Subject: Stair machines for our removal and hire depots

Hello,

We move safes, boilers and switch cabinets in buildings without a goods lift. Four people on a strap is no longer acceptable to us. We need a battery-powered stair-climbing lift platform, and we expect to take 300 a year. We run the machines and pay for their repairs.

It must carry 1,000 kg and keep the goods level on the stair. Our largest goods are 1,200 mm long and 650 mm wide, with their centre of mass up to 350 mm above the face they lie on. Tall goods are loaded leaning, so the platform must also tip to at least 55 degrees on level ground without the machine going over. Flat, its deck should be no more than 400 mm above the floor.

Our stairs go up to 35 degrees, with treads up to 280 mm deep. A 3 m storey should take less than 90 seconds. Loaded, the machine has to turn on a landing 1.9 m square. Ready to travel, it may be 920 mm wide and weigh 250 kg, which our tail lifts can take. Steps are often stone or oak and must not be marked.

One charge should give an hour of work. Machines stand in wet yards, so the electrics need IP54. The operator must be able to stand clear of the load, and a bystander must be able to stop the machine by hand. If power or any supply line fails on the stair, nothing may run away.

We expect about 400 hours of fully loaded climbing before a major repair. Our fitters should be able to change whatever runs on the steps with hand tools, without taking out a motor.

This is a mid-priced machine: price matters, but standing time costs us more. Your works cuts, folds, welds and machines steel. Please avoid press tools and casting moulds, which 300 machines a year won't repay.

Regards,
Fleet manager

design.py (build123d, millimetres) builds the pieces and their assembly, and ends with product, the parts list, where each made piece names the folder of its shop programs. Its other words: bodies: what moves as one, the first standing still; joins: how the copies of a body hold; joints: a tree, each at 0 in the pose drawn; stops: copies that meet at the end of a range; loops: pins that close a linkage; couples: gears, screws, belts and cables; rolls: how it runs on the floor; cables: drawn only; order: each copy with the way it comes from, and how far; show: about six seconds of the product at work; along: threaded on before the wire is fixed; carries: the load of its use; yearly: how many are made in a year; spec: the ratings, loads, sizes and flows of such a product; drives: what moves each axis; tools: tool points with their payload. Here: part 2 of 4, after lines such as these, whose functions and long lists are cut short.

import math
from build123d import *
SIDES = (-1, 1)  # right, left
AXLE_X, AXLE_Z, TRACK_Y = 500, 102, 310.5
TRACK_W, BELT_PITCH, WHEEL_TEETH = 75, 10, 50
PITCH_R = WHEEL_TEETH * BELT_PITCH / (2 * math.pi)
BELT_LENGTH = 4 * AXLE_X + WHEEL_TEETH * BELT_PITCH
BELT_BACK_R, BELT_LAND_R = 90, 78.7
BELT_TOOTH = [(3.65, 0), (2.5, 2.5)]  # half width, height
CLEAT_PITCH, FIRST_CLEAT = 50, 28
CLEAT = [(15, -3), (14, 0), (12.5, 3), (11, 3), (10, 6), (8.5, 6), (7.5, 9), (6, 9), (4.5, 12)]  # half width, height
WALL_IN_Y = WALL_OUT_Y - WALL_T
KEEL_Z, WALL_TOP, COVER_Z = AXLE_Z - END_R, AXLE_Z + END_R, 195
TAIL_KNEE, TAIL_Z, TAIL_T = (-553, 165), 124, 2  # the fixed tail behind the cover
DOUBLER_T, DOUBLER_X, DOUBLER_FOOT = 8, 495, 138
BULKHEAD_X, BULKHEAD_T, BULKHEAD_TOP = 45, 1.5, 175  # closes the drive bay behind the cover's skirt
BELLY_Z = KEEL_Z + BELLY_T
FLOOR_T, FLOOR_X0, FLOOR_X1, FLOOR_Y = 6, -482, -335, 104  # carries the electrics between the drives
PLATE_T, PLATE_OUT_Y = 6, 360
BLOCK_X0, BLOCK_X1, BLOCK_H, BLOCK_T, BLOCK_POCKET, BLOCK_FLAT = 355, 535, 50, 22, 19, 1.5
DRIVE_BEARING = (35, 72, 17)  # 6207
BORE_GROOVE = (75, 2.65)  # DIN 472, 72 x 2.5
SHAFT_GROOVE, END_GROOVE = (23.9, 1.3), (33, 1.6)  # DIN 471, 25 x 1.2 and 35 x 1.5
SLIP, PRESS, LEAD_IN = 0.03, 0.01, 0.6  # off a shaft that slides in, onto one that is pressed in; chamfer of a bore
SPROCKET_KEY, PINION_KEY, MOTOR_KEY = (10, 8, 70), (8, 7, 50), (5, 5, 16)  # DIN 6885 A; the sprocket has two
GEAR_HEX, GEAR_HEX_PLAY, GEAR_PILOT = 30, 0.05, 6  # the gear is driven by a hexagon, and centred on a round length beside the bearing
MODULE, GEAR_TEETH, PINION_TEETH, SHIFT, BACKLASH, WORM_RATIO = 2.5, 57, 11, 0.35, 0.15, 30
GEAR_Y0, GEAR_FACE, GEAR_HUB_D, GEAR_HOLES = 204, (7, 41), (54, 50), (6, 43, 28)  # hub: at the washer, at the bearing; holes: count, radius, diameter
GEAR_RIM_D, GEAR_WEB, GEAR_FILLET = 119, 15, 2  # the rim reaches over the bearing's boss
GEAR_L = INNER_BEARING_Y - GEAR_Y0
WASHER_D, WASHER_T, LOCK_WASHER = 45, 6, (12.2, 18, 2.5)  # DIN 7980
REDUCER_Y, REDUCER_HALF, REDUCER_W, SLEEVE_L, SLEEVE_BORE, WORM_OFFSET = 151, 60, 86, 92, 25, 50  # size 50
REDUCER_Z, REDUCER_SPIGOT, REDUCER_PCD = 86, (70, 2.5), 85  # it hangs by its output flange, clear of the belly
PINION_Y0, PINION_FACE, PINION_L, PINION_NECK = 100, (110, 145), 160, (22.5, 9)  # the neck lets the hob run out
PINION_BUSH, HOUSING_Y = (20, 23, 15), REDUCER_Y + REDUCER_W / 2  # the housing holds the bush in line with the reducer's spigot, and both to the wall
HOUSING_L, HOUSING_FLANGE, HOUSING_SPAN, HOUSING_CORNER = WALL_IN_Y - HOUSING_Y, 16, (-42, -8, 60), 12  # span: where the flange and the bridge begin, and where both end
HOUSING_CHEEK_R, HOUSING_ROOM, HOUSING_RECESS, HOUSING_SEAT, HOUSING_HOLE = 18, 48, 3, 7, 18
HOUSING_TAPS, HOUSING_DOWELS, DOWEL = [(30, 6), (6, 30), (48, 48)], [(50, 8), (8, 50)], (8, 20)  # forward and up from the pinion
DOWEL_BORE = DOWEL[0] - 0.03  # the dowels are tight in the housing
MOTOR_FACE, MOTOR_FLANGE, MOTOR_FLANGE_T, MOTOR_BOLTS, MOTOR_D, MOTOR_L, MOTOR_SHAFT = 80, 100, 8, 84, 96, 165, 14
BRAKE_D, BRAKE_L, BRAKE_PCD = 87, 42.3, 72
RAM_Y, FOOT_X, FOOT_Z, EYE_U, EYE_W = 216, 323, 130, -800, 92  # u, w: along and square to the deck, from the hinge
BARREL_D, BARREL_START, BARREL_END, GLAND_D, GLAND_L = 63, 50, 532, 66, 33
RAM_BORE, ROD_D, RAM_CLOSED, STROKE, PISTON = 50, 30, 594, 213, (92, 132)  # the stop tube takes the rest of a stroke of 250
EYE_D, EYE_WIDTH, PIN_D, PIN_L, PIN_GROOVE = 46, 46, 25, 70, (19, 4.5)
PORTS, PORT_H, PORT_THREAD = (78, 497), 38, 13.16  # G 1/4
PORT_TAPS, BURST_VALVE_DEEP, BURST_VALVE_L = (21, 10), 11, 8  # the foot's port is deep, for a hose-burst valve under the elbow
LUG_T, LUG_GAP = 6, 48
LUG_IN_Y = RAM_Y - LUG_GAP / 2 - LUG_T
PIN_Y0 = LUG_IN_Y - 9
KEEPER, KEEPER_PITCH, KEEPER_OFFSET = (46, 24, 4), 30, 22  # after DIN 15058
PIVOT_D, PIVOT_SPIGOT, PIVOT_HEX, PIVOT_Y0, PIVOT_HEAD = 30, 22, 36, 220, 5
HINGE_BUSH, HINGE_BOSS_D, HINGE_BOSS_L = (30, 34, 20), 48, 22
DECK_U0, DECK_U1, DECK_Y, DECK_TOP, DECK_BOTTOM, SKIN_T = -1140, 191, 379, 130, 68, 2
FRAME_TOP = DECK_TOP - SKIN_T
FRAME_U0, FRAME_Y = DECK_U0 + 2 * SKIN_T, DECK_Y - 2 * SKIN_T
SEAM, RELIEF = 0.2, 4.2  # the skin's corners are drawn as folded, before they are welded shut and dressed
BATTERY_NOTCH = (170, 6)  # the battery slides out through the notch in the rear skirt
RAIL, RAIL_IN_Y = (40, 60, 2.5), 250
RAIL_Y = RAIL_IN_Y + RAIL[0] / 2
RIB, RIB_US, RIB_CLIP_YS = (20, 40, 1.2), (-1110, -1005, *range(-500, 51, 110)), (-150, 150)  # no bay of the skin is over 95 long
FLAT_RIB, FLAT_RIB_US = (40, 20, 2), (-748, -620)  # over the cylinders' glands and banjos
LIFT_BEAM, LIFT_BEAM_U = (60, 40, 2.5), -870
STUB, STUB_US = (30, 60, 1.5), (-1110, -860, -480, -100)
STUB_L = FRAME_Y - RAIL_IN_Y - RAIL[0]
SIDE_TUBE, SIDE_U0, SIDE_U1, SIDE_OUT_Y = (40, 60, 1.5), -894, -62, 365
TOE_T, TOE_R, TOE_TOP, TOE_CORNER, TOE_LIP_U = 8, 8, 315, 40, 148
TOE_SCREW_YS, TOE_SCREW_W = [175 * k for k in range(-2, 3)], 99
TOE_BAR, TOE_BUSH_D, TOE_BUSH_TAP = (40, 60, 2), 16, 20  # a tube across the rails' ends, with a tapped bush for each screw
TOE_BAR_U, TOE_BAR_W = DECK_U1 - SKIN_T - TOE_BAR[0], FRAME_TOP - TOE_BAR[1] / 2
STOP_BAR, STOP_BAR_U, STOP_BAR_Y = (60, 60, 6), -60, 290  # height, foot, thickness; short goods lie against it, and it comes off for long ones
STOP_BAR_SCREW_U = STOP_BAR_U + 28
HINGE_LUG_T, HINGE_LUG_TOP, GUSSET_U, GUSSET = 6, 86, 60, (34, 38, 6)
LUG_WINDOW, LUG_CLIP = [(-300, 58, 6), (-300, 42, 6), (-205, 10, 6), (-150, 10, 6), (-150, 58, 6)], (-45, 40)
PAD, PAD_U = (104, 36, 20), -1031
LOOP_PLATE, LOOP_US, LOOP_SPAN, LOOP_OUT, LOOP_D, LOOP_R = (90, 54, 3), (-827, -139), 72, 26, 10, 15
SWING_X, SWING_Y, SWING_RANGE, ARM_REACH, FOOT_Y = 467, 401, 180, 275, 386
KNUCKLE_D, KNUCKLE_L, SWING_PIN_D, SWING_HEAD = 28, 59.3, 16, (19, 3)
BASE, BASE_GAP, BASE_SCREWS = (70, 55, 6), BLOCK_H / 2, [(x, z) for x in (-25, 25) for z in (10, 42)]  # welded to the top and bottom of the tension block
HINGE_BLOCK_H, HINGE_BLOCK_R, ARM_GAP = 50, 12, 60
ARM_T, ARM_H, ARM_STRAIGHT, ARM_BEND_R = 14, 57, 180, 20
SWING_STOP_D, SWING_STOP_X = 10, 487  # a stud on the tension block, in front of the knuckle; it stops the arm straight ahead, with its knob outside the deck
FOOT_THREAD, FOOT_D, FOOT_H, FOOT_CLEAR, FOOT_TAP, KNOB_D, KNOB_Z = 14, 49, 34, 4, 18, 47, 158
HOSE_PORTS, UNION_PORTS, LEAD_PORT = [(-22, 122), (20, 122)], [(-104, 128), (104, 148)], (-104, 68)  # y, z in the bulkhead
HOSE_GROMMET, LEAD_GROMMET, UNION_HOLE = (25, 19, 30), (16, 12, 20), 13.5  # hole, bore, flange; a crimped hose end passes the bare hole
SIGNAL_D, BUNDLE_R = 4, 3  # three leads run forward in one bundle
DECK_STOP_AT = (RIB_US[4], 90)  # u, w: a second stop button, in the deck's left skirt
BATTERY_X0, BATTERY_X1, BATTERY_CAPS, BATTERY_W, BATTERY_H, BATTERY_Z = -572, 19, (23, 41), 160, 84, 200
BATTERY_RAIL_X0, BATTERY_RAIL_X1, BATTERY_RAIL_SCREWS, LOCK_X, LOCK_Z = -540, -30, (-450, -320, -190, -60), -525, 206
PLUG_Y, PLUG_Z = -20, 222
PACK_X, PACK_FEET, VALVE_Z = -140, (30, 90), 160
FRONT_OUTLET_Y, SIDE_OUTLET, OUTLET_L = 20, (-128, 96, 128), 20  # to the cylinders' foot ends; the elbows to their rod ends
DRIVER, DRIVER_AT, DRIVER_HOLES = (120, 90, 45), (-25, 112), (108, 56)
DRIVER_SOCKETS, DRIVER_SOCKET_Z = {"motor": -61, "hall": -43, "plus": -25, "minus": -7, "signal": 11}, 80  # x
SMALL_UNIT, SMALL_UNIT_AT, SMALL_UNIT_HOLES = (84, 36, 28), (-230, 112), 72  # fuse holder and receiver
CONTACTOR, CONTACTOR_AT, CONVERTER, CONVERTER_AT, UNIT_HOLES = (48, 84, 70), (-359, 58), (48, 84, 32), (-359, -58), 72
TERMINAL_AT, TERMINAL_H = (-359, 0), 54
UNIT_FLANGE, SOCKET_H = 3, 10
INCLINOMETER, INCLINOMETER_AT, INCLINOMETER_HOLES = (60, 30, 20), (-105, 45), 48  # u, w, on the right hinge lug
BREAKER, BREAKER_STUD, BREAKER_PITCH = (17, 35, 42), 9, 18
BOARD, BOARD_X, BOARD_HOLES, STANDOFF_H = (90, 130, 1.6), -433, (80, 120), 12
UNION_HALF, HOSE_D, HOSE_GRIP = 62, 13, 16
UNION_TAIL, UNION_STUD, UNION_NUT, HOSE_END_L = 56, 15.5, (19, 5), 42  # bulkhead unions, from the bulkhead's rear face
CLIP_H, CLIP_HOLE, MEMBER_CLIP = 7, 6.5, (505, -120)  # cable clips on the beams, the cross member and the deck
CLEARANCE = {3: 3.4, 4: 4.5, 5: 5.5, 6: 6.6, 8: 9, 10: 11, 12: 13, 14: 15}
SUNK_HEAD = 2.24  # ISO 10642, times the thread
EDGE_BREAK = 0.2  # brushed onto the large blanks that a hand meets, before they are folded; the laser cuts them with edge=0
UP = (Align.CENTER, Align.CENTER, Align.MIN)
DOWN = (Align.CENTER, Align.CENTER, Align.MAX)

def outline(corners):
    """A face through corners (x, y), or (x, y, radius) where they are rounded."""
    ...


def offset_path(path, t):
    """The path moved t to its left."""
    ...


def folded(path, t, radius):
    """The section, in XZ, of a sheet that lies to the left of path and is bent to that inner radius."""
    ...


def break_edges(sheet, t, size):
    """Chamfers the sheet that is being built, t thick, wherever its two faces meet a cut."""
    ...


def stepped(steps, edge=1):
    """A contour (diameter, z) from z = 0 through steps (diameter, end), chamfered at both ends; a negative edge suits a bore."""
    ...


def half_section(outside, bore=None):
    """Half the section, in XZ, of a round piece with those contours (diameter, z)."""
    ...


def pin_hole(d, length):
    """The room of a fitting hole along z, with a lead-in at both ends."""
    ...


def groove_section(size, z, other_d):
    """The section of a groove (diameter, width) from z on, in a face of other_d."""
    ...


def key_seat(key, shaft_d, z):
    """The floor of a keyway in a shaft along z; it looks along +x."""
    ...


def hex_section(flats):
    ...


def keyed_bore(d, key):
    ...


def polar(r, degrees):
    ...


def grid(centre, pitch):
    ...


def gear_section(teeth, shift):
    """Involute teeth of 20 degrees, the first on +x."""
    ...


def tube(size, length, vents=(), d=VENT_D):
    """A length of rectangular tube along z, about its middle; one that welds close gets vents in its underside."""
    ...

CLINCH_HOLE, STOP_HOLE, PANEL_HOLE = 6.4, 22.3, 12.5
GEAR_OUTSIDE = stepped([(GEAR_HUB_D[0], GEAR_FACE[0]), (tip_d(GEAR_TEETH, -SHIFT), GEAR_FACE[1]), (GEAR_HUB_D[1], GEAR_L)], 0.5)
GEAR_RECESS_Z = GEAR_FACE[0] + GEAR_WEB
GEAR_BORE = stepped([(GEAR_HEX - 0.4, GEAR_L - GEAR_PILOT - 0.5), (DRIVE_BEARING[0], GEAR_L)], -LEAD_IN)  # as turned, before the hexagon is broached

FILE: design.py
def make_gear():
    count, r, d = GEAR_HOLES
    hub, rim_ = GEAR_HUB_D[1] / 2, GEAR_RIM_D / 2
    with BuildPart() as gear:
        revolve(half_section([p for p in GEAR_OUTSIDE if p[0] in GEAR_HUB_D or p[1] in (0, GEAR_L)]), Axis.Z)
        extrude(Plane.XY.offset(GEAR_FACE[0]) * gear_section(GEAR_TEETH, -SHIFT), GEAR_FACE[1] - GEAR_FACE[0], dir=(0, 0, 1))
        revolve(Plane.XZ * outline([(hub, GEAR_RECESS_Z, GEAR_FILLET), (rim_, GEAR_RECESS_Z, GEAR_FILLET), (rim_, GEAR_L), (hub, GEAR_L)]), Axis.Z, mode=Mode.SUBTRACT)
        revolve(half_section(GEAR_BORE), Axis.Z, mode=Mode.SUBTRACT)
        extrude(hex_section(GEAR_HEX), GEAR_L, mode=Mode.SUBTRACT)
        with PolarLocations(r, count, 180 / count):
            Hole(d / 2)
    return gear.part


def make_end_washer():
    with BuildPart() as washer:
        Cylinder(WASHER_D / 2, WASHER_T, align=UP)
        Hole(CLEARANCE[12] / 2)
    return washer.part


PINION_SEAT = (REDUCER_Y - SLEEVE_L / 2 - PINION_Y0, REDUCER_Y + SLEEVE_L / 2 - PINION_Y0)
PINION_JOURNAL, PINION_GROOVES = PINION_BUSH[0] - SLIP, (PINION_SEAT[0] - SHAFT_GROOVE[1], PINION_SEAT[1])
PINION_OUTSIDE = stepped([(SLEEVE_BORE - SLIP, PINION_FACE[0]), (PINION_JOURNAL, PINION_L)])


def make_pinion_shaft():
    with BuildPart() as pinion:
        revolve(half_section(PINION_OUTSIDE), Axis.Z)
        extrude(Plane.XY.offset(PINION_FACE[0]) * gear_section(PINION_TEETH, SHIFT), PINION_FACE[1] - PINION_FACE[0], dir=(0, 0, 1))
        revolve(groove_section(PINION_NECK, PINION_FACE[0] - PINION_NECK[1], SLEEVE_BORE), Axis.Z, mode=Mode.SUBTRACT)
        for z in PINION_GROOVES:
            revolve(groove_section(SHAFT_GROOVE, z, SLEEVE_BORE), Axis.Z, mode=Mode.SUBTRACT)
        extrude(key_seat(PINION_KEY, SLEEVE_BORE, REDUCER_Y - PINION_Y0), PINION_KEY[1], mode=Mode.SUBTRACT)
    return pinion.part


FLANGE_BOLTS = [polar(REDUCER_PCD / 2, a) for a in range(45, 360, 90)]
HOUSING_CHEEK_Z, HOUSING_SINK = HOUSING_L - PINION_BUSH[2], 14


def housing_flange():
    low, _, high = HOUSING_SPAN
    return outline([(x, y, HOUSING_CORNER) for x, y in ((low, low), (high, low), (high, high), (low, high))])


def housing_bridge():
    _, low, high = HOUSING_SPAN
    with BuildSketch() as sketch:
        add(outline([(low, low), (high, low, 4), (high, high, HOUSING_CORNER), (low, high, 4)]))
        Circle(HOUSING_CHEEK_R)
        fillet(sketch.vertices().sort_by_distance((0, 0, 0))[:2], 10.5)
    return sketch.sketch


def make_pinion_housing():
    """Symmetric about its diagonal, so that it serves both sides; the gear's rim runs between its flange and its cheek."""
    with BuildPart() as housing:
        extrude(housing_flange(), HOUSING_FLANGE, dir=(0, 0, 1))
        extrude(housing_bridge(), HOUSING_L, dir=(0, 0, 1))
        Cylinder(HOUSING_ROOM / 2, HOUSING_CHEEK_Z, align=UP, mode=Mode.SUBTRACT)
        revolve(half_section([*stepped([(REDUCER_SPIGOT[0], HOUSING_RECESS)], -LEAD_IN)[:2], (REDUCER_SPIGOT[0], HOUSING_RECESS)]), Axis.Z, mode=Mode.SUBTRACT)
        with Locations((0, 0, HOUSING_L)):
            CounterSinkHole(PINION_BUSH[1] / 2, PINION_BUSH[1] / 2 + LEAD_IN, counter_sink_angle=90)
            with Locations(*FLANGE_BOLTS):
                CounterBoreHole(CLEARANCE[8] / 2, HOUSING_SINK / 2, HOUSING_L - HOUSING_SEAT)
            with Locations(*HOUSING_TAPS):
                Hole(8 / 2, HOUSING_HOLE)
            with Locations(*HOUSING_DOWELS):
                CounterSinkHole(DOWEL_BORE / 2, DOWEL_BORE / 2 + LEAD_IN, HOUSING_HOLE, counter_sink_angle=90)
    return housing.part


# ---------------------------------------------------------------- pins

PIN_OUTSIDE = stepped([(PIN_D - 0.25, PIN_L)])  # the play takes what welding moves its two lugs
PIN_GROOVE_Z = LUG_IN_Y - PIN_Y0 - PIN_GROOVE[1]


def make_cylinder_pin():
    with BuildPart() as pin:
        revolve(half_section(PIN_OUTSIDE), Axis.Z)
        revolve(groove_section(PIN_GROOVE, PIN_GROOVE_Z, PIN_D), Axis.Z, mode=Mode.SUBTRACT)
    return pin.part


def make_keeper():
    with BuildPart() as keeper:
        with BuildSketch():
            RectangleRounded(*KEEPER[:2], 3)
        extrude(amount=KEEPER[2])
        with GridLocations(KEEPER_PITCH, 0, 2, 1):
            Hole(CLEARANCE[6] / 2)
    return keeper.part


PIVOT_SHOULDER = WALL_IN_Y - DOUBLER_T - PIVOT_Y0
PIVOT_L = PIVOT_SHOULDER + DOUBLER_T - 0.5
PIVOT_STEM = [(PIVOT_D - 0.04, PIVOT_HEAD), (PIVOT_D - 0.04, PIVOT_SHOULDER - 0.6), (PIVOT_D - 1.2, PIVOT_SHOULDER), (PIVOT_SPIGOT - SLIP, PIVOT_SHOULDER),
              (PIVOT_SPIGOT - SLIP, PIVOT_L - 0.6), (PIVOT_SPIGOT - 1.2, PIVOT_L)]


def make_pivot_pin():
    with BuildPart() as pin:
        with BuildSketch():
            RegularPolygon(PIVOT_HEX / 2, 6, major_radius=False)
        extrude(amount=PIVOT_HEAD)
        revolve(half_section(PIVOT_STEM), Axis.Z)
        with Locations((0, 0, PIVOT_L)):
            Hole(14 / 2)
    return pin.part


# ---------------------------------------------------------------- deck, drawn in u, y, w

TOE_LIP_W = DECK_BOTTOM - 1
TOE_SKIRT_W = TOE_LIP_W + TOE_R + 0.5


def make_deck_skin():
    t = SKIN_T
    with BuildPart() as skin:
        extrude(folded([(DECK_U1, TOE_SKIRT_W), (DECK_U1, DECK_TOP), (DECK_U0, DECK_TOP), (DECK_U0, DECK_BOTTOM)], t, t), DECK_Y - RELIEF, both=True)
        across = folded([(DECK_Y, DECK_TOP - RELIEF), (DECK_Y, DECK_TOP), (-DECK_Y, DECK_TOP), (-DECK_Y, DECK_TOP - RELIEF)], t, t)
        extrude(Pos((DECK_U0 + DECK_U1) / 2) * Rot(0, 0, 90) * across, (DECK_U1 - DECK_U0) / 2 - RELIEF, both=True)
        for y in (DECK_Y - t / 2, t / 2 - DECK_Y):
            extrude(Plane.XZ.offset(y) * outline(SIDE_SKIRT), t / 2, both=True)
        for u, low in ((DECK_U0 + t / 2, DECK_BOTTOM), (DECK_U1 - t / 2, TOE_SKIRT_W)):
            with Locations((u, 0, low)):
                Box(t, 2 * (DECK_Y - t - SEAM), DECK_TOP - RELIEF - low, align=UP)
        with BuildSketch(Plane.YZ.offset(DECK_U0)):
            with Locations((0, DECK_BOTTOM)):
                RectangleRounded(BATTERY_NOTCH[0], 2 * BATTERY_NOTCH[1], 4)
        extrude(amount=t, mode=Mode.SUBTRACT)
        with Locations(*[Plane((u, y, TOE_SCREW_W), z_dir=(k, 0, 0)) for u, k in ((DECK_U0, -1), (DECK_U1, 1)) for y in TOE_SCREW_YS]):  # the same row in both end skirts
            Hole(CLEARANCE[8] / 2, 2 * t)
        with Locations(Plane((DECK_STOP_AT[0], DECK_Y, DECK_STOP_AT[1]), z_dir=(0, 1, 0))):
            Hole(STOP_HOLE / 2, 2 * t)
        break_edges(skin, t, EDGE_BREAK)
        with Locations(*[(STOP_BAR_SCREW_U, s * RAIL_Y, DECK_TOP) for s in SIDES]):
            Hole(CLEARANCE[8] / 2, 2 * t)
    return skin.part


SIDE_SKIRT = [(DECK_U0, DECK_BOTTOM), (DECK_U1 - 0.5, DECK_BOTTOM, TOE_R - 0.5), (DECK_U1 - 0.5, DECK_TOP - RELIEF), (DECK_U0, DECK_TOP - RELIEF)]
RAIL_L, SIDE_L = TOE_BAR_U - FRAME_U0, SIDE_U1 - SIDE_U0


def make_deck_rail():
    with BuildPart() as rail:
        add(tube(RAIL, RAIL_L))
        with Locations(Plane((0, 0, STOP_BAR_SCREW_U - FRAME_U0 - RAIL_L / 2), z_dir=(0, 1, 0))):  # for the stop bar's bush
            Hole(TOE_BUSH_HOLE / 2)
    return rail.part


def make_deck_rib():
    return tube(RIB, 2 * RAIL_IN_Y, RIB_CLIP_YS, CLIP_HOLE)  # the vents also take cable clips


def make_flat_rib():
    return tube(FLAT_RIB, 2 * RAIL_IN_Y, [0])


def make_lift_beam():
    return tube(LIFT_BEAM, 2 * RAIL_IN_Y, [0])


def make_deck_stub():
    return tube(STUB, STUB_L)


def make_side_tube():
    return tube(SIDE_TUBE, SIDE_L)


TOE_BUSH_HOLE, TOE_BUSH_OUTSIDE = TOE_BUSH_D + 0.2, stepped([(TOE_BUSH_D, TOE_BAR[0])])


def make_toe_bar():
    with BuildPart() as bar:
        add(tube(TOE_BAR, 2 * FRAME_Y))
        with Locations(*[Plane((0, TOE_SCREW_W - TOE_BAR_W, y), z_dir=(1, 0, 0)) for y in TOE_SCREW_YS]):
            Hole(TOE_BUSH_HOLE / 2)
    return bar.part


def make_toe_bush():
    with BuildPart() as bush:
        revolve(half_section(TOE_BUSH_OUTSIDE), Axis.Z)
        with Locations((0, 0, TOE_BAR[0])):
            Hole(8 / 2, TOE_BUSH_TAP)
    return bush.part


BAR_BUSH_OUTSIDE = stepped([(TOE_BUSH_D, RAIL[1])])


def make_bar_bush():
    with BuildPart() as bush:
        revolve(half_section(BAR_BUSH_OUTSIDE), Axis.Z)
        with Locations((0, 0, RAIL[1])):
            Hole(8 / 2, TOE_BUSH_TAP)
    return bush.part


STOP_BAR_PATH = [(STOP_BAR_U, DECK_TOP + STOP_BAR[0]), (STOP_BAR_U, DECK_TOP), (STOP_BAR_U + STOP_BAR[1], DECK_TOP)]


def make_stop_bar(edge=EDGE_BREAK):
    with BuildPart() as bar:
        extrude(folded(STOP_BAR_PATH, STOP_BAR[2], STOP_BAR[2]), STOP_BAR_Y, both=True)
        break_edges(bar, STOP_BAR[2], edge)
        with Locations(*[(STOP_BAR_SCREW_U, s * RAIL_Y, DECK_TOP + STOP_BAR[2]) for s in SIDES]):
            Hole(CLEARANCE[8] / 2, STOP_BAR[2] + 1)
    return bar.part


TOE_PATH = [(TOE_LIP_U, TOE_LIP_W - TOE_T), (DECK_U1 + TOE_T, TOE_LIP_W - TOE_T), (DECK_U1 + TOE_T, TOE_TOP)]


def make_toe_plate(edge=EDGE_BREAK):
    with BuildPart() as plate:
        extrude(folded(TOE_PATH, TOE_T, TOE_R), DECK_Y, both=True)
        fillet(plate.edges().filter_by(Axis.X).group_by(Axis.Z)[-1], TOE_CORNER)
        break_edges(plate, TOE_T, edge)
        with Locations(*[Plane((DECK_U1 + TOE_T, y, TOE_SCREW_W), z_dir=(1, 0, 0)) for y in TOE_SCREW_YS]):
            CounterSinkHole(CLEARANCE[8] / 2, 8 * SUNK_HEAD / 2, TOE_T + 1, counter_sink_angle=90)
    return plate.part


LUG_TAPS = [(INCLINOMETER_AT[0] + k * INCLINOMETER_HOLES / 2, INCLINOMETER_AT[1]) for k in (-1, 1)]


def make_hinge_lug(edge=EDGE_BREAK):
    with BuildPart() as lug:  # the tooth behind the hinge trips the deck-down switch
        extrude(outline([(-400, HINGE_LUG_TOP), (-400, DECK_BOTTOM - 2), (-128, -40, 6), (-118, 8, 12), (-62, 8, 20), (-3, -41, 32), (TOE_LIP_U - 2, 56), (TOE_LIP_U - 2, HINGE_LUG_TOP)]),
                HINGE_LUG_T, dir=(0, 0, 1))
        extrude(outline(LUG_WINDOW), HINGE_LUG_T, dir=(0, 0, 1), mode=Mode.SUBTRACT)
        break_edges(lug, HINGE_LUG_T, edge)
        Hole(HINGE_BOSS_D / 2 + 0.1)
        with Locations(LUG_CLIP):
            Hole(CLIP_HOLE / 2)
        with Locations(*LUG_TAPS):
            Hole(4 / 2)
    return lug.part


HINGE_BOSS_OUTSIDE, HINGE_BOSS_BORE = stepped([(HINGE_BOSS_D, HINGE_BOSS_L)]), stepped([(HINGE_BUSH[1], HINGE_BOSS_L)], -LEAD_IN)


def make_hinge_boss():
    with BuildPart() as boss:
        revolve(half_section(HINGE_BOSS_OUTSIDE, HINGE_BOSS_BORE), Axis.Z)
    return boss.part


def make_gusset():
    w, h, t = GUSSET
    with BuildPart() as gusset:
        extrude(outline([(0, 0), (0, -h), (5, -h), (w, -5), (w, 0)]), t, dir=(0, 0, 1))
    return gusset.part


ROD_KEEPER_TAPS = [(EYE_U - KEEPER_OFFSET, EYE_W + k * KEEPER_PITCH / 2) for k in (-1, 1)]


def make_rod_lug():
    face, under, low, nose = LIFT_BEAM_U + LIFT_BEAM[0] / 2, FRAME_TOP - LIFT_BEAM[1], EYE_W - 28, EYE_U + 28
    with BuildPart() as lug:
        extrude(outline([(face - 50, under), (face - 50, under - 8), (face, low, 20), (nose, low, 26), (nose, FRAME_TOP - 6, 26), (face, FRAME_TOP - 6), (face, under)]), LUG_T, dir=(0, 0, 1))
        add(Pos(EYE_U, EYE_W) * pin_hole(PIN_D, LUG_T), mode=Mode.SUBTRACT)
        with Locations(*ROD_KEEPER_TAPS):
            Hole(6 / 2)
    return lug.part


def make_rest_pad():
    with BuildPart() as pad:
        Box(*PAD, align=UP)
    return pad.part


def make_loop_plate():
    with BuildPart() as plate:
        with BuildSketch():
            RectangleRounded(*LOOP_PLATE[:2], 7)
        extrude(amount=LOOP_PLATE[2])
    return plate.part


def make_strap_loop():
    with BuildPart() as loop:
        with BuildLine(Plane.XZ) as path:
            FilletPolyline((-LOOP_SPAN / 2, 0), (-LOOP_SPAN / 2, LOOP_OUT), (LOOP_SPAN / 2, LOOP_OUT), (LOOP_SPAN / 2, 0), radius=LOOP_R)
        with BuildSketch():
            with Locations((-LOOP_SPAN / 2, 0)):
                Circle(LOOP_D / 2)
        sweep(path=path.line)
    return loop.part


# ---------------------------------------------------------------- outriggers

def make_hinge_base():
    with BuildPart() as base:
        with BuildSketch():
            with Locations((0, BASE[1] / 2)):
                RectangleRounded(*BASE[:2], 5)
        extrude(amount=BASE[2])
        with Locations(*BASE_SCREWS):
            Hole(CLEARANCE[6] / 2)
    return base.part


HINGE_BLOCK_PIN = SWING_Y - PLATE_OUT_Y - BASE[2]  # from the base to the pin
HINGE_BLOCK_L = HINGE_BLOCK_PIN + KNUCKLE_D / 2


def make_hinge_block():
    with BuildPart() as block:
        Box(KNUCKLE_D, HINGE_BLOCK_H, HINGE_BLOCK_L, align=UP)
        fillet(block.edges().filter_by(Axis.Y).group_by(Axis.Z)[-1], HINGE_BLOCK_R)
        add(Plane((0, -HINGE_BLOCK_H / 2, HINGE_BLOCK_PIN), z_dir=(0, 1, 0)) * pin_hole(SWING_PIN_D, HINGE_BLOCK_H), mode=Mode.SUBTRACT)
    return block.part


SWING_STOP_L = SWING_Y - ARM_T / 2 - PLATE_OUT_Y - BLOCK_T


def make_swing_stop():
    with BuildPart() as stop:
        Cylinder(SWING_STOP_D / 2, SWING_STOP_L, align=UP)
    return stop.part


ARM_KINK = math.degrees(math.atan2(SWING_Y - FOOT_Y, ARM_REACH - ARM_STRAIGHT))
ARM_TIP = polar(KNUCKLE_D / 2, ARM_KINK)
ARM_PATH = offset_path([(KNUCKLE_D / 2, 0), (ARM_STRAIGHT, 0), (ARM_REACH - ARM_TIP[0], SWING_Y - FOOT_Y - ARM_TIP[1])], -ARM_T / 2)


def make_outrigger_arm():
    with BuildPart() as arm:
        extrude(folded(ARM_PATH, ARM_T, ARM_BEND_R), ARM_H / 2, both=True)
    return arm.part


KNUCKLE_OUTSIDE = stepped([(KNUCKLE_D, KNUCKLE_L)], 0.6)


def make_arm_knuckle():
    with BuildPart() as knuckle:
        revolve(half_section(KNUCKLE_OUTSIDE), Axis.Z)
        add(pin_hole(SWING_PIN_D, KNUCKLE_L), mode=Mode.SUBTRACT)
        with Locations(Plane((KNUCKLE_D / 2, 0, KNUCKLE_L / 2), z_dir=(1, 0, 0))):  # for the friction screw
            Hole(6 / 2, KNUCKLE_D / 2)
    return knuckle.part


SLEEVE_OUTSIDE = stepped([(KNUCKLE_D, ARM_GAP)])

def make_foot_sleeve():
    with BuildPart() as sleeve:
        revolve(half_section(SLEEVE_OUTSIDE), Axis.Z)
        Hole(FOOT_THREAD / 2)
    return sleeve.part


SWING_GRIP = ARM_GAP + 2 * HINGE_BLOCK_H
SWING_KNURL = (SWING_PIN_D + 0.06, SWING_HEAD[1] + 14)  # knurled under the head, and pressed in there
SWING_PIN_OUTSIDE = stepped([SWING_HEAD, SWING_KNURL, (SWING_PIN_D - 0.1, SWING_HEAD[1] + SWING_GRIP + 2)], 0.8)


def make_swing_pin():
    with BuildPart() as pin:
        revolve(half_section(SWING_PIN_OUTSIDE), Axis.Z)
    return pin.part


def make_control_board():
    with BuildPart() as board:
        with BuildSketch():
            RectangleRounded(*BOARD[:2], 3)
        extrude(amount=BOARD[2])
        with GridLocations(*BOARD_HOLES, 2, 2):
            Hole(3.2 / 2)
    return board.part


# ---------------------------------------------------------------- bought units

def belt_frame(s):
    """The place that lies s along the pitch line, from the top of the sprocket toward the idler: x of the axle or run under it, and the outward angle."""
    run, arc = 2 * AXLE_X, math.pi * PITCH_R
    s %= BELT_LENGTH
    lower = s >= run + arc
    s -= (run + arc) * lower
    x, angle = min(s, run) - AXLE_X, 90 - math.degrees(max(s - run, 0) / PITCH_R)
    return (-x, angle + 180) if lower else (x, angle)


def belt_point(s, r):
    x, angle = belt_frame(s)
    return x + polar(r, angle)[0], polar(r, angle)[1]


def make_track():
    tooth = [(-u, h) for u, h in BELT_TOOTH] + BELT_TOOTH[::-1]
    cleat = [(u, BELT_BACK_R + h) for u, h in CLEAT + [(-u, h) for u, h in CLEAT[::-1]]]
    inside = [belt_point(s + u, BELT_LAND_R - h) for s in range(BELT_PITCH // 2, BELT_LENGTH, BELT_PITCH) for u, h in tooth]
    with BuildPart() as track:
        with BuildSketch(Plane.XZ):
            SlotCenterToCenter(2 * AXLE_X, 2 * BELT_BACK_R)
            with Locations(*[Location((x, 0), angle - 90) for x, angle in map(belt_frame, range(FIRST_CLEAT, BELT_LENGTH, CLEAT_PITCH))]):
                Polygon(*cleat, align=None)
            Polygon(*inside[::-1], align=None, mode=Mode.SUBTRACT)
        extrude(amount=TRACK_W / 2, both=True)
    return track.part


def ring(bore, outside, length, z=0, edges=(0, 0)):
    """edges: the chamfers of its bore and of its outside."""
    inner, outer = (stepped([(d, length)], edge) if edge else [(d, 0), (d, length)] for d, edge in ((bore, -edges[0]), (outside, edges[1])))
    with BuildPart() as piece:
        revolve(Pos(0, 0, z) * half_section(outer, inner), Axis.Z)
    return piece.part


def bearing_inner(size):
    d, outside, width = size
    return ring(d, d + 0.32 * (outside - d), width, edges=(0.5, 0))


def bearing_outer(size, start=0.68):
    """With a start of 0.34, balls and seals are drawn as part of the ring."""
    d, outside, width = size
    return ring(d + start * (outside - d), outside, width, edges=(0, 0.5))


def with_balls(piece, mode, play=0):
    """A part of the drive bearing, with the ring that its balls sweep added, or cut out as a raceway."""
    d, outside, width = DRIVE_BEARING
    with BuildPart() as part:
        add(piece)
        with Locations((0, 0, width / 2)):
            Torus((d + outside) / 4, 0.15 * (outside - d) + play, mode=mode)
    return part.part


def make_drive_bearing_inner():
    return with_balls(bearing_inner(DRIVE_BEARING), Mode.SUBTRACT, 0.08)


def make_drive_bearing_outer():
    return with_balls(bearing_outer(DRIVE_BEARING), Mode.SUBTRACT, 0.08)


def make_drive_bearing_seals():
    d, outside, width = DRIVE_BEARING
    return with_balls(ring(d + 0.32 * (outside - d) + 0.1, d + 0.68 * (outside - d), width - 1.6, 0.8), Mode.ADD)


def circlip(groove, t, b, lug, gap, hole, way):
    """DIN 471 (way 1) or DIN 472 (way -1), sprung into its groove: b wide, with two lugs for the pliers."""
    r, across_ = groove / 2, gap / 2 + hole
    with BuildPart() as clip:
        with BuildSketch():
            Circle(max(r, r + way * lug))
            Circle(min(r, r + way * lug), mode=Mode.SUBTRACT)
            Rectangle(gap + 4 * hole, 2 * r, align=(Align.CENTER, Align.MAX), mode=Mode.INTERSECT)
        with BuildSketch():
            Circle(max(r, r + way * b))
            Circle(min(r, r + way * b), mode=Mode.SUBTRACT)
        extrude(amount=t)
        Box(gap, 2 * r, 3 * t, align=(Align.CENTER, Align.MAX, Align.CENTER), mode=Mode.SUBTRACT)
        with Locations(*[(k * across_, -math.sqrt((r + way * lug / 2) ** 2 - across_ ** 2)) for k in (-1, 1)]):
            Hole(hole / 2)
    return clip.part


def make_shaft_circlip():
    return circlip(SHAFT_GROOVE[0], 1.2, 3, 4.4, 4.2, 2, 1)


def make_end_circlip():
    return circlip(END_GROOVE[0], 1.5, 3.9, 5.6, 5, 2.5, 1)


def make_bore_circlip():
    return circlip(BORE_GROOVE[0], 2.5, 6.4, 7.8, 9.6, 3, -1)


def make_dowel():
    d, length = DOWEL
    with BuildPart() as dowel:
        revolve(half_section(stepped([(d, length)], 0.8)), Axis.Z)
        with Locations((0, 0, length)):  # the thread that it is drawn out by
            Hole(5 / 2, 8)
    return dowel.part


def key(size):
    with BuildPart() as piece:
        with BuildSketch():
            SlotOverall(size[2], size[0])
        extrude(amount=size[1])
    return piece.part


# The reducer is drawn about its output axis (y), with the worm along x above it.
def make_reducer_case():
    h, w = REDUCER_HALF, REDUCER_W
    with BuildPart() as case:
        with BuildSketch(Plane.XZ):
            with Locations((0, 12)):
                RectangleRounded(2 * h, 2 * h + 24, 8)
        extrude(amount=w / 2, both=True)
        with BuildSketch(Plane.XY.offset(h + 24)):  # cooling ribs
            with GridLocations(0, 12, 1, 6):
                Rectangle(2 * h, 6)
        extrude(amount=-5, mode=Mode.SUBTRACT)
        with BuildSketch(Plane.YZ.offset(h)):
            with Locations((0, WORM_OFFSET)):
                Circle(32)
        extrude(amount=MOTOR_FACE - h)
        with BuildSketch(Plane.YZ.offset(MOTOR_FACE)):
            with Locations((0, WORM_OFFSET)):
                RectangleRounded(MOTOR_FLANGE, MOTOR_FLANGE, 8)
        extrude(amount=-MOTOR_FLANGE_T - 2)
        with Locations(Plane.YZ.offset(MOTOR_FACE)):
            with Locations((0, WORM_OFFSET)):
                Hole(60 / 2, 3)
                Hole(22.2 / 2, 40)
                with Locations((0, 0, -36)):
                    Cylinder(26.2 / 2, MOTOR_FACE + 14, align=DOWN, mode=Mode.SUBTRACT)
                with GridLocations(MOTOR_BOLTS, MOTOR_BOLTS, 2, 2):
                    Hole(6 / 2, MOTOR_FLANGE_T + 2)
        with Locations(Plane.XZ):
            Cylinder((REDUCER_SPIGOT[0] - SLIP) / 2, w + 2 * REDUCER_SPIGOT[1])
            Cylinder(39, 24.4, mode=Mode.SUBTRACT)
            Hole(40.2 / 2)
        with Locations(*[Plane((x, s * w / 2, z), z_dir=(0, s, 0)) for s in SIDES for x, z in FLANGE_BOLTS]):
            Hole(8 / 2, HOUSING_HOLE)
    return case.part


def make_reducer_wheel():
    with BuildPart() as wheel_:
        Cylinder(40 / 2, SLEEVE_L)
        Cylinder(WORM_OFFSET - 13.5, 24)
        add(Pos(0, 0, -SLEEVE_L / 2) * pin_hole(SLEEVE_BORE, SLEEVE_L), mode=Mode.SUBTRACT)
        extrude(keyed_bore(SLEEVE_BORE, PINION_KEY), SLEEVE_L, both=True, mode=Mode.SUBTRACT)
    return wheel_.part


# Worm, motor and brake are drawn along z, from the motor's face toward its tail.
def make_reducer_worm():
    with BuildPart() as worm:
        revolve(half_section([(26, -MOTOR_FACE - 49.9), (26, -36.1), (22, -36.1), (22, -4)]), Axis.Z)
        extrude(keyed_bore(MOTOR_SHAFT, MOTOR_KEY), -34, mode=Mode.SUBTRACT)
    return worm.part


MOTOR_GLANDS, GLAND_H = {"motor": (16, 130), "hall": (10, 110)}, 6  # diameter, z


def make_motor_case():
    with BuildPart() as case:
        with BuildSketch():
            RectangleRounded(MOTOR_FLANGE, MOTOR_FLANGE, 8)
        extrude(amount=MOTOR_FLANGE_T)
        Cylinder(MOTOR_D / 2, MOTOR_L, align=UP)
        Cylinder(59.9 / 2, 2.5, align=DOWN)
        with BuildSketch(Plane.XY.offset(20)):  # cooling ribs
            with PolarLocations(MOTOR_D / 2, 24):
                Rectangle(8, 5)
        extrude(amount=MOTOR_L - 40, mode=Mode.SUBTRACT)
        for d, z in MOTOR_GLANDS.values():
            with Locations(Plane((4 - MOTOR_D / 2, 0, z), z_dir=(-1, 0, 0))):
                Cylinder(d / 2, 4 + GLAND_H, align=UP)
        with Locations((0, 0, MOTOR_L / 2)):
            Cylinder(51 / 2, MOTOR_L - 49.6, mode=Mode.SUBTRACT)
        Hole(MOTOR_SHAFT / 2 + 0.05)
        with GridLocations(MOTOR_BOLTS, MOTOR_BOLTS, 2, 2):
            Hole(CLEARANCE[6] / 2)
        with Locations((0, 0, MOTOR_L)):
            with PolarLocations(BRAKE_PCD / 2, 3):
                Hole(4 / 2, 12)
    return case.part


MOTOR_KEY_ZS = (-19, MOTOR_L + 15)


def make_motor_rotor():
    with BuildPart() as rotor:
        revolve(half_section([(MOTOR_SHAFT - 1, -30), (MOTOR_SHAFT - SLIP, -29.5), (MOTOR_SHAFT - SLIP, 25), (50, 25), (50, MOTOR_L - 25), (MOTOR_SHAFT - SLIP, MOTOR_L - 25),
                              (MOTOR_SHAFT - SLIP, MOTOR_L + 26)]), Axis.Z)
        for z in MOTOR_KEY_ZS:
            extrude(key_seat(MOTOR_KEY, MOTOR_SHAFT, z), MOTOR_KEY[1], mode=Mode.SUBTRACT)
    return rotor.part


def make_brake_body():
    with BuildPart() as body:
        revolve(half_section([(BRAKE_D, 0), (BRAKE_D, 6), (BRAKE_D - 5, 6), (BRAKE_D - 5, 12), (BRAKE_D, 12), (BRAKE_D, BRAKE_L - 1), (BRAKE_D - 2, BRAKE_L)],
                             [(25, 0), (25, 5.9), (64, 5.9), (64, 12.1), (25, 12.1), (25, BRAKE_L)]), Axis.Z)
        with PolarLocations(BRAKE_PCD / 2, 3):
            Hole(4.3 / 2)
    return body.part


def make_brake_disc():
    with BuildPart() as disc:
        revolve(half_section([(62, 6), (62, 12), (24, 12), (24, 24)]), Axis.Z)
        extrude(keyed_bore(MOTOR_SHAFT, MOTOR_KEY), BRAKE_L, mode=Mode.SUBTRACT)
    return disc.part


# The cylinder is drawn along z from its foot pin (y), with its ports toward +x.
def eye(z, way):
    with BuildPart() as piece:
        with Locations(Plane((0, 0, z), z_dir=(0, 1, 0))):
            Cylinder(EYE_D / 2, EYE_WIDTH)
        with Locations((0, 0, z + way * BARREL_START / 2)):
            Box(ROD_D + 2, ROD_D + 2, BARREL_START)
        with Locations(Plane((0, 0, z), z_dir=(0, 1, 0))):
            Hole(PIN_D / 2)
    return piece.part


def make_cylinder_barrel():
    gland, stop = BARREL_END - GLAND_L, PISTON[1] + STROKE
    with BuildPart() as barrel:
        revolve(half_section([(BARREL_D - 8, BARREL_START), (BARREL_D, BARREL_START + 4), (BARREL_D, BARREL_START + 10), (BARREL_D + 2, BARREL_START + 12), (BARREL_D, BARREL_START + 15),
                              (BARREL_D, gland), (GLAND_D, gland), (GLAND_D, BARREL_END - 2), (GLAND_D - 4, BARREL_END)]), Axis.Z)
        revolve(half_section([(RAM_BORE, PISTON[0]), (RAM_BORE, stop), (RAM_BORE - 6, stop), (RAM_BORE - 6, PORTS[1] + 5), (ROD_D + 0.1, PORTS[1] + 5), (ROD_D + 0.1, BARREL_END)]),
                Axis.Z, mode=Mode.SUBTRACT)
        add(eye(0, 1))
        with Locations(*[Plane((PORT_H, 0, z), z_dir=(1, 0, 0)) for z in PORTS]):
            Cylinder(11, PORT_H - RAM_BORE / 2 - 1, align=DOWN)
        for z, deep in zip(PORTS, PORT_TAPS):
            with Locations(Plane((PORT_H, 0, z), z_dir=(1, 0, 0))):
                Hole(PORT_THREAD / 2, deep)
                Hole(OIL_WAY / 2, deep + 8)
        with Locations(Plane((PORT_H, 0, PORTS[0]), z_dir=(1, 0, 0))):  # room for the valve's disc, and the way on to the piston
            Hole(11.5 / 2, PORT_H - 6)
        with Locations((9, 0, PISTON[0])):
            Hole(OIL_WAY / 2, PISTON[0] - PORTS[0])
    return barrel.part


def make_cylinder_rod():
    with BuildPart() as rod:
        revolve(half_section([(RAM_BORE - 0.1, PISTON[0]), (RAM_BORE - 0.1, PISTON[1]), (ROD_D, PISTON[1]), (ROD_D, RAM_CLOSED - BARREL_START)]), Axis.Z)
        add(eye(RAM_CLOSED, -1))
    return rod.part


# Oil fittings are drawn with the port's face on z = 0; the hose leaves along +x.
ELBOW_H, BANJO_H, FERRULE_END, OIL_WAY = 28, 14, 56, 5


def ferrule(start, end):
    return [(9, start), (9, start + 4), (16, start + 4), (18, start + 6), (18, end - 2), (16, end)]


def flutes(start, end):
    """The marks of the press's eight jaws on a ferrule."""
    with BuildPart() as marks:
        with BuildSketch(Plane.XY.offset(start + 8)):
            with PolarLocations(18 / 2, 8, 22.5):
                Rectangle(1.2, 2)
        extrude(amount=end - start - 12)
    return marks.part


def make_burst_valve():
    """Oil passes four holes and the gap under a sprung disc, which a rush out of the cylinder throws shut."""
    with BuildPart() as valve:
        revolve(half_section([(5, -BURST_VALVE_L - 7), (5, -BURST_VALVE_L - 2.2), (9.5, -BURST_VALVE_L - 2.2), (9.5, -BURST_VALVE_L - 1), (3, -BURST_VALVE_L - 1), (3, -BURST_VALVE_L),
                              (PORT_THREAD, -BURST_VALVE_L), (PORT_THREAD, 0)]), Axis.Z)
        with PolarLocations(3.2, 4):
            Hole(2.5 / 2, BURST_VALVE_L)
    return valve.part


def make_port_elbow():
    with BuildPart() as elbow:
        Cylinder(PORT_THREAD / 2, 9, align=DOWN)
        with BuildSketch():
            RegularPolygon(17 / 2, 6, major_radius=False)
        extrude(amount=16)
        with BuildLine(Plane.XZ) as path:
            FilletPolyline((0, 0), (0, ELBOW_H), (20, ELBOW_H), radius=10)
        with BuildSketch():
            Circle(4.4)
        sweep(path=path.line)
        revolve(Pos(0, 0, ELBOW_H) * Rot(0, 90, 0) * half_section(ferrule(18, FERRULE_END)), Axis((0, 0, ELBOW_H), (1, 0, 0)))
        add(Pos(0, 0, ELBOW_H) * Rot(0, 90, 0) * flutes(18, FERRULE_END), mode=Mode.SUBTRACT)
        with BuildLine(Plane.XZ) as oil_way:
            FilletPolyline((0, -9), (0, ELBOW_H), (FERRULE_END, ELBOW_H), radius=10)
        with BuildSketch(Plane.XY.offset(-9)):
            Circle(OIL_WAY / 2)
        sweep(path=oil_way.line, mode=Mode.SUBTRACT)
    return elbow.part


def make_port_banjo():
    with BuildPart() as banjo:
        Cylinder(PORT_THREAD / 2, 9, align=DOWN)
        Cylinder(10, BANJO_H + 6, align=UP)
        with BuildSketch(Plane.XY.offset(BANJO_H + 6)):
            RegularPolygon(17 / 2, 6, major_radius=False)
        extrude(amount=5)
        revolve(Pos(0, 0, BANJO_H) * Rot(0, 90, 0) * half_section([(9, 0), *ferrule(18, FERRULE_END)[1:]]), Axis((0, 0, BANJO_H), (1, 0, 0)))
        add(Pos(0, 0, BANJO_H) * Rot(0, 90, 0) * flutes(18, FERRULE_END), mode=Mode.SUBTRACT)
        with Locations(Plane((0, 0, -9), z_dir=(0, 0, -1))):
            Hole(OIL_WAY / 2 + 0.5, 9 + BANJO_H + 4)
        with Locations(Plane((FERRULE_END, 0, BANJO_H), z_dir=(1, 0, 0))):
            Hole(OIL_WAY / 2, FERRULE_END)
    return banjo.part


def make_hose_union():
    with BuildPart() as union:
        revolve(half_section([(11, 0), (11, 24), *ferrule(24, UNION_HALF)], [(OIL_WAY, 0), (OIL_WAY, UNION_HALF - HOSE_GRIP), (HOSE_D, UNION_HALF - HOSE_GRIP), (HOSE_D, UNION_HALF)]), Axis.Z)
        with BuildSketch(Plane.XY.offset(7)):
            RegularPolygon(17 / 2, 6, major_radius=False)
            Circle(OIL_WAY / 2, mode=Mode.SUBTRACT)
        extrude(amount=15)
        with BuildSketch():
            RegularPolygon(14 / 2, 6, major_radius=False)
            Circle(OIL_WAY / 2, mode=Mode.SUBTRACT)
        extrude(amount=4)
        add(flutes(24, UNION_HALF), mode=Mode.SUBTRACT)
        mirror(about=Plane.XY)
    return union.part


def hose_end(start, end):
    """A swivel nut from z = start, and a ferrule that grips the hose up to end."""
    with BuildPart() as piece:
        with BuildSketch(Plane.XY.offset(start)):
            RegularPolygon(17 / 2, 6, major_radius=False)
        extrude(amount=13)
        revolve(half_section(ferrule(start + 11, end)), Axis.Z)
        add(flutes(start + 11, end), mode=Mode.SUBTRACT)
        Hole(OIL_WAY / 2)
        with Locations((0, 0, end)):
            Hole(HOSE_D / 2, HOSE_GRIP)
    return piece.part


def make_bulkhead_union():
    with BuildPart() as union:
        with BuildSketch():
            RegularPolygon(UNION_NUT[0] / 2, 6, major_radius=False)
        extrude(amount=-7)
        Cylinder(PORT_THREAD / 2, UNION_STUD, align=UP)
        Hole(OIL_WAY / 2)
        add(FLIP * hose_end(7, UNION_TAIL))
    return union.part


def make_union_nut():
    with BuildPart() as lock_nut:
        with BuildSketch():
            RegularPolygon(UNION_NUT[0] / 2, 6, major_radius=False)
        extrude(amount=UNION_NUT[1])
        Hole(PORT_THREAD / 2)
    return lock_nut.part


HOSE_END_Z = UNION_STUD - 8  # where the swivel nut stands on the stud


def make_hose_end():
    with BuildPart() as end:
        add(hose_end(0, HOSE_END_L))
        Cylinder(PORT_THREAD / 2, UNION_STUD - HOSE_END_Z, align=UP, mode=Mode.SUBTRACT)
    return end.part


BUNDLE = [polar(BUNDLE_R, a) for a in (90, 210, 330)]  # y, z of each lead from the bundle's middle


def grommet(size, pierced, places):
    """A blind grommet in the bulkhead, whose skin is pierced and stretched round what passes."""
    hole, bore, flange = size
    t = BULKHEAD_T
    with BuildPart() as piece:
        revolve(half_section([(flange, -2), (flange, 0), (hole, 0), (hole, t), (flange, t), (flange, t + 2)], [(bore, -2), (bore, t + 1.2), (0, t + 1.2), (0, t + 2)]), Axis.Z)
        with Locations(*places):
            Hole(pierced / 2)
    return piece.part


def make_hose_grommet():
    with BuildPart() as piece:
        add(grommet(HOSE_GROMMET, HOSE_D, [(0, 0)]))
        Box(0.2, HOSE_GROMMET[2], 12, align=(Align.CENTER, Align.MAX, Align.CENTER), mode=Mode.SUBTRACT)  # slit, to go round the hose once that is in
    return piece.part


def make_hose(k):
    """The hose from an outlet of the power pack to its union, as it lies in the chassis; no bend is under the 50 that it bears."""
    start, end = OUTLETS[k], HOSE_ENDS[k]
    over_motor = [(0, 0.9 * HOSE_PORTS[k][0], 138), (BULKHEAD_X + 2, *HOSE_PORTS[k])] if k < 2 else []
    with BuildPart() as hose:
        with BuildLine() as path:
            Line(at(start, 0, 0, -HOSE_GRIP), at(start, 0, 0, 2))
            Spline(at(start, 0, 0, 2), *over_motor, at(end, 0, 0, -2), tangents=(way(start, 0, 0, 1), way(end, 0, 0, 1)))
            Line(at(end, 0, 0, -2), at(end, 0, 0, HOSE_GRIP))
        with BuildSketch(Plane(start * Pos(0, 0, -HOSE_GRIP))):
            Circle(HOSE_D / 2)
            Circle(6.4 / 2, mode=Mode.SUBTRACT)
        sweep(path=path.line)
    return hose.part


# The power pack is drawn from the middle of its foot, the tank toward -x.
PACK_BLOCK, PACK_TANK, PACK_MOTOR, PACK_AXIS, PACK_VALVE_Z = (50, 116, 116), (160, 140, 116), (96, 130), 58, VALVE_Z - BELLY_Z
RELAY, RELAY_AT = (60, 44, 40), (85, 65, 50)
TANK_SCREWS, TIE_RODS = grid((0, PACK_AXIS), (96, 68)), [(0, PACK_AXIS + k * 32) for k in (-1, 1)]  # y, z
COIL_Y, COIL_THREAD = 56, 20


def make_pack_block():
    outlets = [Plane(PACK.inverse() * outlet) for outlet in OUTLETS]
    with BuildPart() as block:
        Box(*PACK_BLOCK, align=UP)
        with Locations((0, 0, PACK_VALVE_Z)):  # 4/3 valve and counterbalance valves
            Box(PACK_BLOCK[0], 2 * COIL_Y, 2 * (PACK_VALVE_Z - PACK_BLOCK[2]))
        with Locations(*[Plane((0, s * COIL_Y, PACK_VALVE_Z), z_dir=(0, s, 0)) for s in SIDES]):
            Hole(COIL_THREAD / 2, 12)
        with BuildSketch(*outlets):  # hose ends, G 1/4
            RegularPolygon(17 / 2, 6, major_radius=False)
        extrude(amount=-OUTLET_L)
        with Locations(*[Plane((SIDE_OUTLET[0] - PACK_X, s * (SIDE_OUTLET[1] + 8), SIDE_OUTLET[2] - BELLY_Z), z_dir=(0, s, 0)) for s in SIDES]):  # elbows
            Cylinder(8, SIDE_OUTLET[1] + 8 - PACK_BLOCK[1] / 2, align=DOWN)
        with Locations(*outlets):
            Hole(HOSE_D / 2, HOSE_GRIP)
        with BuildSketch(Plane.XZ.offset(PACK_BLOCK[1] / 2)):  # relief valve
            with Locations((0, PACK_AXIS)):
                RegularPolygon(22 / 2, 6, major_radius=False)
        extrude(amount=24)
        with GridLocations(*PACK_FEET, 2, 2):
            Cylinder(8 / 2, 18, align=UP, mode=Mode.SUBTRACT)
        with Locations(*[Plane((0, y, z), z_dir=(1, 0, 0)) for y, z in TANK_SCREWS]):
            Hole(CLEARANCE[6] / 2)
        with Locations(*[Plane((PACK_BLOCK[0] / 2, y, z), z_dir=(1, 0, 0)) for y, z in TIE_RODS]):
            Hole(6 / 2, 15)
    return block.part


def make_pack_tank():
    length, width, height = PACK_TANK
    with BuildPart() as tank:
        with Locations((-(PACK_BLOCK[0] + length) / 2, 0, FLOOR_T + 1)):
            Box(length, width, height, align=UP)
        fillet(tank.edges(), 10)
        offset(amount=-2.5, mode=Mode.SUBTRACT)
        with Locations((-(PACK_BLOCK[0] + length) / 2, 0, FLOOR_T + 1 + height)):  # filler cap and breather; in the middle it stays 19 above the oil on a stair
            Cylinder(20, 24, align=UP)
        with Locations(*[Plane((-PACK_BLOCK[0] / 2, y, z), z_dir=(1, 0, 0)) for y, z in TANK_SCREWS]):
            Cylinder(7, 16, align=DOWN)
            Hole(6 / 2, 13)
    return tank.part


def make_pack_motor():
    with BuildPart() as motor:
        with Locations(Plane((PACK_BLOCK[0] / 2, 0, PACK_AXIS), z_dir=(1, 0, 0))):
            Cylinder(PACK_MOTOR[0] / 2, PACK_MOTOR[1], align=UP)
        fillet(motor.edges().sort_by(Axis.X)[-1], 10)
        with Locations(*[Plane((PACK_BLOCK[0] / 2, y, z), z_dir=(1, 0, 0)) for y, z in TIE_RODS]):  # its tie rods
            Cylinder(6 / 2, 12, align=DOWN)
            Cylinder(5, PACK_MOTOR[1] + 4, align=UP)
        with Locations(RELAY_AT):  # start relay
            Box(*RELAY)
    return motor.part


def make_valve_coil():
    with BuildPart() as coil:
        Cylinder(18, 38, align=UP)
        Cylinder(9, 46, align=UP)
        Cylinder(COIL_THREAD / 2, 10, align=DOWN)
        with Locations((-26, 0, 19)):  # DIN 43650 plug
            Box(24, 22, 26)
    return coil.part


def make_motor_driver():
    w, h, deep = DRIVER
    with BuildPart() as driver:
        Box(w, h, UNIT_FLANGE + 2, align=UP)
        Box(w - 24, h, deep, align=UP)
        with Locations((0, -12, deep)):  # cooling ribs
            with GridLocations(0, 10, 1, 6):
                Box(w, 5, 8, align=DOWN, mode=Mode.SUBTRACT)
        with Locations(*[(x - DRIVER_AT[0], DRIVER_AT[1] - DRIVER_SOCKET_Z, deep) for x in DRIVER_SOCKETS.values()]):
            Box(15, 14, SOCKET_H, align=UP)
        with GridLocations(*DRIVER_HOLES, 2, 2):
            Hole(CLEARANCE[4] / 2)
    return driver.part


def flanged_unit(length, width, height, holes):
    """A potted electrical unit along x, with an ear at each end."""
    with BuildPart() as unit:
        Box(holes - 12, width, height, align=UP)
        fillet(unit.edges().filter_by(Axis.Z), 4)
        Box(length, width - 10, UNIT_FLANGE, align=UP)
        with GridLocations(holes, 0, 2, 1):
            Hole(CLEARANCE[4] / 2)
    return unit.part


def make_fuse_holder():
    return flanged_unit(*SMALL_UNIT, SMALL_UNIT_HOLES)


def make_receiver():
    return flanged_unit(*SMALL_UNIT, SMALL_UNIT_HOLES)


def make_inclinometer():
    return flanged_unit(*INCLINOMETER, INCLINOMETER_HOLES)


def make_breaker():
    with BuildPart() as breaker:
        with Locations((0, 0, -TAIL_T)):
            Box(*BREAKER, align=DOWN)
        revolve(half_section([(12, -TAIL_T), (12, BREAKER_STUD), (7, BREAKER_STUD), (7, BREAKER_STUD + 5)]), Axis.Z)
    return breaker.part


def make_breaker_boot():
    with BuildPart() as boot:
        extrude(hex_section(16), 5)
        revolve(half_section([(15, 5), (15, BREAKER_STUD + 2), (11, BREAKER_STUD + 8)]), Axis.Z)
        revolve(half_section([(12, 0), (12, BREAKER_STUD + 1), (8, BREAKER_STUD + 6.5)]), Axis.Z, mode=Mode.SUBTRACT)
    return boot.part


def make_converter():
    return flanged_unit(CONVERTER[1], CONVERTER[0], CONVERTER[2], UNIT_HOLES)


STUD_PITCH, STUD_H = 28, 14


def make_contactor():
    with BuildPart() as contactor:
        add(flanged_unit(CONTACTOR[1], CONTACTOR[0], CONTACTOR[2], UNIT_HOLES))
        with Locations((0, 0, CONTACTOR[2])):
            with GridLocations(STUD_PITCH, 0, 2, 1):
                Cylinder(6, STUD_H, align=UP)
    return contactor.part


def make_terminal_post():
    with BuildPart() as post:
        revolve(half_section([(6, -5), (6, 0), (26, 0), (26, 8), (20, 12), (20, 30), (13, 30), (13, TERMINAL_H - 6), (8, TERMINAL_H - 6), (8, TERMINAL_H)]), Axis.Z)
    return post.part


def make_stop_button():
    with BuildPart() as body:
        revolve(half_section([(22, -13), (22, 0), (29.5, 0), (29.5, 11)]), Axis.Z)
    return body.part


def make_stop_head():
    with BuildPart() as head:
        revolve(half_section([(18, 11), (18, 20), (40, 20), (40, 39)]), Axis.Z)
        fillet(head.edges().sort_by(Axis.Z)[-1], 9)
    return head.part


def make_stop_contacts():
    with BuildPart() as contacts:
        with Locations((0, 0, -TAIL_T)):
            Cylinder(29 / 2, 17, align=DOWN)
            Hole(22 / 2, 11)
        with Locations((0, 0, -TAIL_T - 17)):
            Box(20, 38, 28, align=DOWN)
    return contacts.part


def make_aerial():
    with BuildPart() as aerial:
        Cylinder(20, 14, align=UP)
        fillet(aerial.edges().sort_by(Axis.Z)[-1], 8)
        Cylinder(12 / 2, 12, align=DOWN)
    return aerial.part


SENSOR_L = 45


def make_deck_switch():
    with BuildPart() as switch:
        Cylinder(12 / 2, SENSOR_L, align=DOWN)
    return switch.part


def battery_section(grow=0):
    with BuildSketch(Plane.YZ) as sketch:
        with Locations((0, BATTERY_H / 2)):
            RectangleRounded(BATTERY_W + 2 * grow, BATTERY_H + 2 * grow, 10)
    return sketch.sketch


DOVETAIL = [(-22, 0), (22, 0), (27, 12), (-27, 12)]


def dovetail_groove():
    return Plane.YZ * outline([(-21.8, -1), (21.8, -1), (27.4, 12.3), (-27.4, 12.3)])


def battery_case():
    x0, x1 = BATTERY_X0 + BATTERY_CAPS[0], BATTERY_X1 - BATTERY_CAPS[1]
    with BuildPart() as case:
        extrude(Pos(x0) * battery_section(), x1 - x0)
        with BuildSketch(Plane.YZ.offset(x0)):  # flutes
            with Locations(*[(s * BATTERY_W / 2, z) for s in SIDES for z in (21, 54)]):
                Rectangle(3, 11)
            with Locations(*[(s * 50, BATTERY_H) for s in SIDES]):
                Rectangle(6, 3)
        extrude(amount=x1 - x0, mode=Mode.SUBTRACT)
        extrude(Pos(BATTERY_RAIL_X0) * dovetail_groove(), x1 - BATTERY_RAIL_X0, dir=(1, 0, 0), mode=Mode.SUBTRACT)
        with Locations(Plane((LOCK_X, BATTERY_W / 2, LOCK_Z - BATTERY_Z), z_dir=(0, 1, 0))):
            CounterBoreHole(CLEARANCE[6] / 2, 5.5, 10, BATTERY_W / 2)
    return case.part


PLUG = (27, 44, 24)


def battery_nose():
    x0 = BATTERY_X1 - BATTERY_CAPS[1]
    with BuildPart() as nose:
        extrude(Pos(x0) * battery_section(0.5), BATTERY_CAPS[1])
        extrude(Plane.XZ * outline([(x0, -1), (BATTERY_X1, -1, 10), (BATTERY_X1, 52, 40), (BATTERY_X1 - 16, BATTERY_H + 1, 8), (x0, BATTERY_H + 1)]), BATTERY_W, both=True, mode=Mode.INTERSECT)
        extrude(Pos(x0) * dovetail_groove(), BATTERY_CAPS[1], dir=(1, 0, 0), mode=Mode.SUBTRACT)
        with Locations(Plane((x0 + 17, -BATTERY_W / 2, 38), x_dir=(1, 0, 0), z_dir=(0, -1, 0))):  # lid of the charging socket, and its screws
            Cylinder(14, 3, align=UP)
            with Locations((-9, 14), (11, -14)):
                Cylinder(2.5, 2, align=UP)
        with Locations((BATTERY_X1, PLUG_Y, PLUG_Z - BATTERY_Z + 4)):
            Box(20, PLUG[1] - 10, 12, mode=Mode.SUBTRACT)
    return nose.part


def battery_tail():
    with BuildPart() as tail:
        extrude(Pos(BATTERY_X0) * battery_section(0.5), BATTERY_CAPS[0])
        chamfer(tail.faces().sort_by(Axis.X)[0].edges(), 4)
        with Locations((BATTERY_X0, 0, 0)):  # the folded carrying handle and its pivots
            with Locations((0, 0, 63)):
                Box(28, BATTERY_W + 2, 3, mode=Mode.SUBTRACT)
            with Locations((0, 0, 16)):
                Box(22, BATTERY_W - 36, 46, align=UP, mode=Mode.SUBTRACT)
        with Locations(*[Plane((BATTERY_X0 + 8, s * BATTERY_W / 2, 54), z_dir=(0, s, 0)) for s in SIDES]):
            Hole(3, 2)
    return tail.part


def make_battery():
    with BuildPart() as battery:
        add([battery_case(), battery_nose(), battery_tail()])
        split(bisect_by=Plane.XY)
    return battery.part


def make_battery_rail():
    lift = BATTERY_Z - COVER_Z
    with BuildPart() as rail:
        extrude(Plane.YZ.offset(BATTERY_RAIL_X0) * outline([(-45, -lift), (45, -lift), (45, 0), *DOVETAIL[1:], DOVETAIL[0], (-45, 0)]), BATTERY_RAIL_X1 - BATTERY_RAIL_X0, dir=(1, 0, 0))
        with Locations(*[(x, 0, DOVETAIL[2][1]) for x in BATTERY_RAIL_SCREWS]):
            CounterBoreHole(CLEARANCE[5] / 2, 5, 6)
        with Locations(Plane((LOCK_X, 30, LOCK_Z - BATTERY_Z), z_dir=(0, 1, 0))):
            Hole(6 / 2, 26)
    return rail.part


def make_battery_plug():
    with BuildPart() as plug:
        with Locations((PLUG[0] / 2, 0, 0)):
            Box(*PLUG)
        chamfer(plug.edges().filter_by(Axis.Z).group_by(Axis.X)[-1], 8)
        with Locations((-4.5, 0, 4)):  # the tongue grips in its socket
            Box(9, PLUG[1] - 10, 12.04)
    return plug.part


LEAD_GLAND_H, LEAD_D, LEAD_PITCH = 30, 7, 8
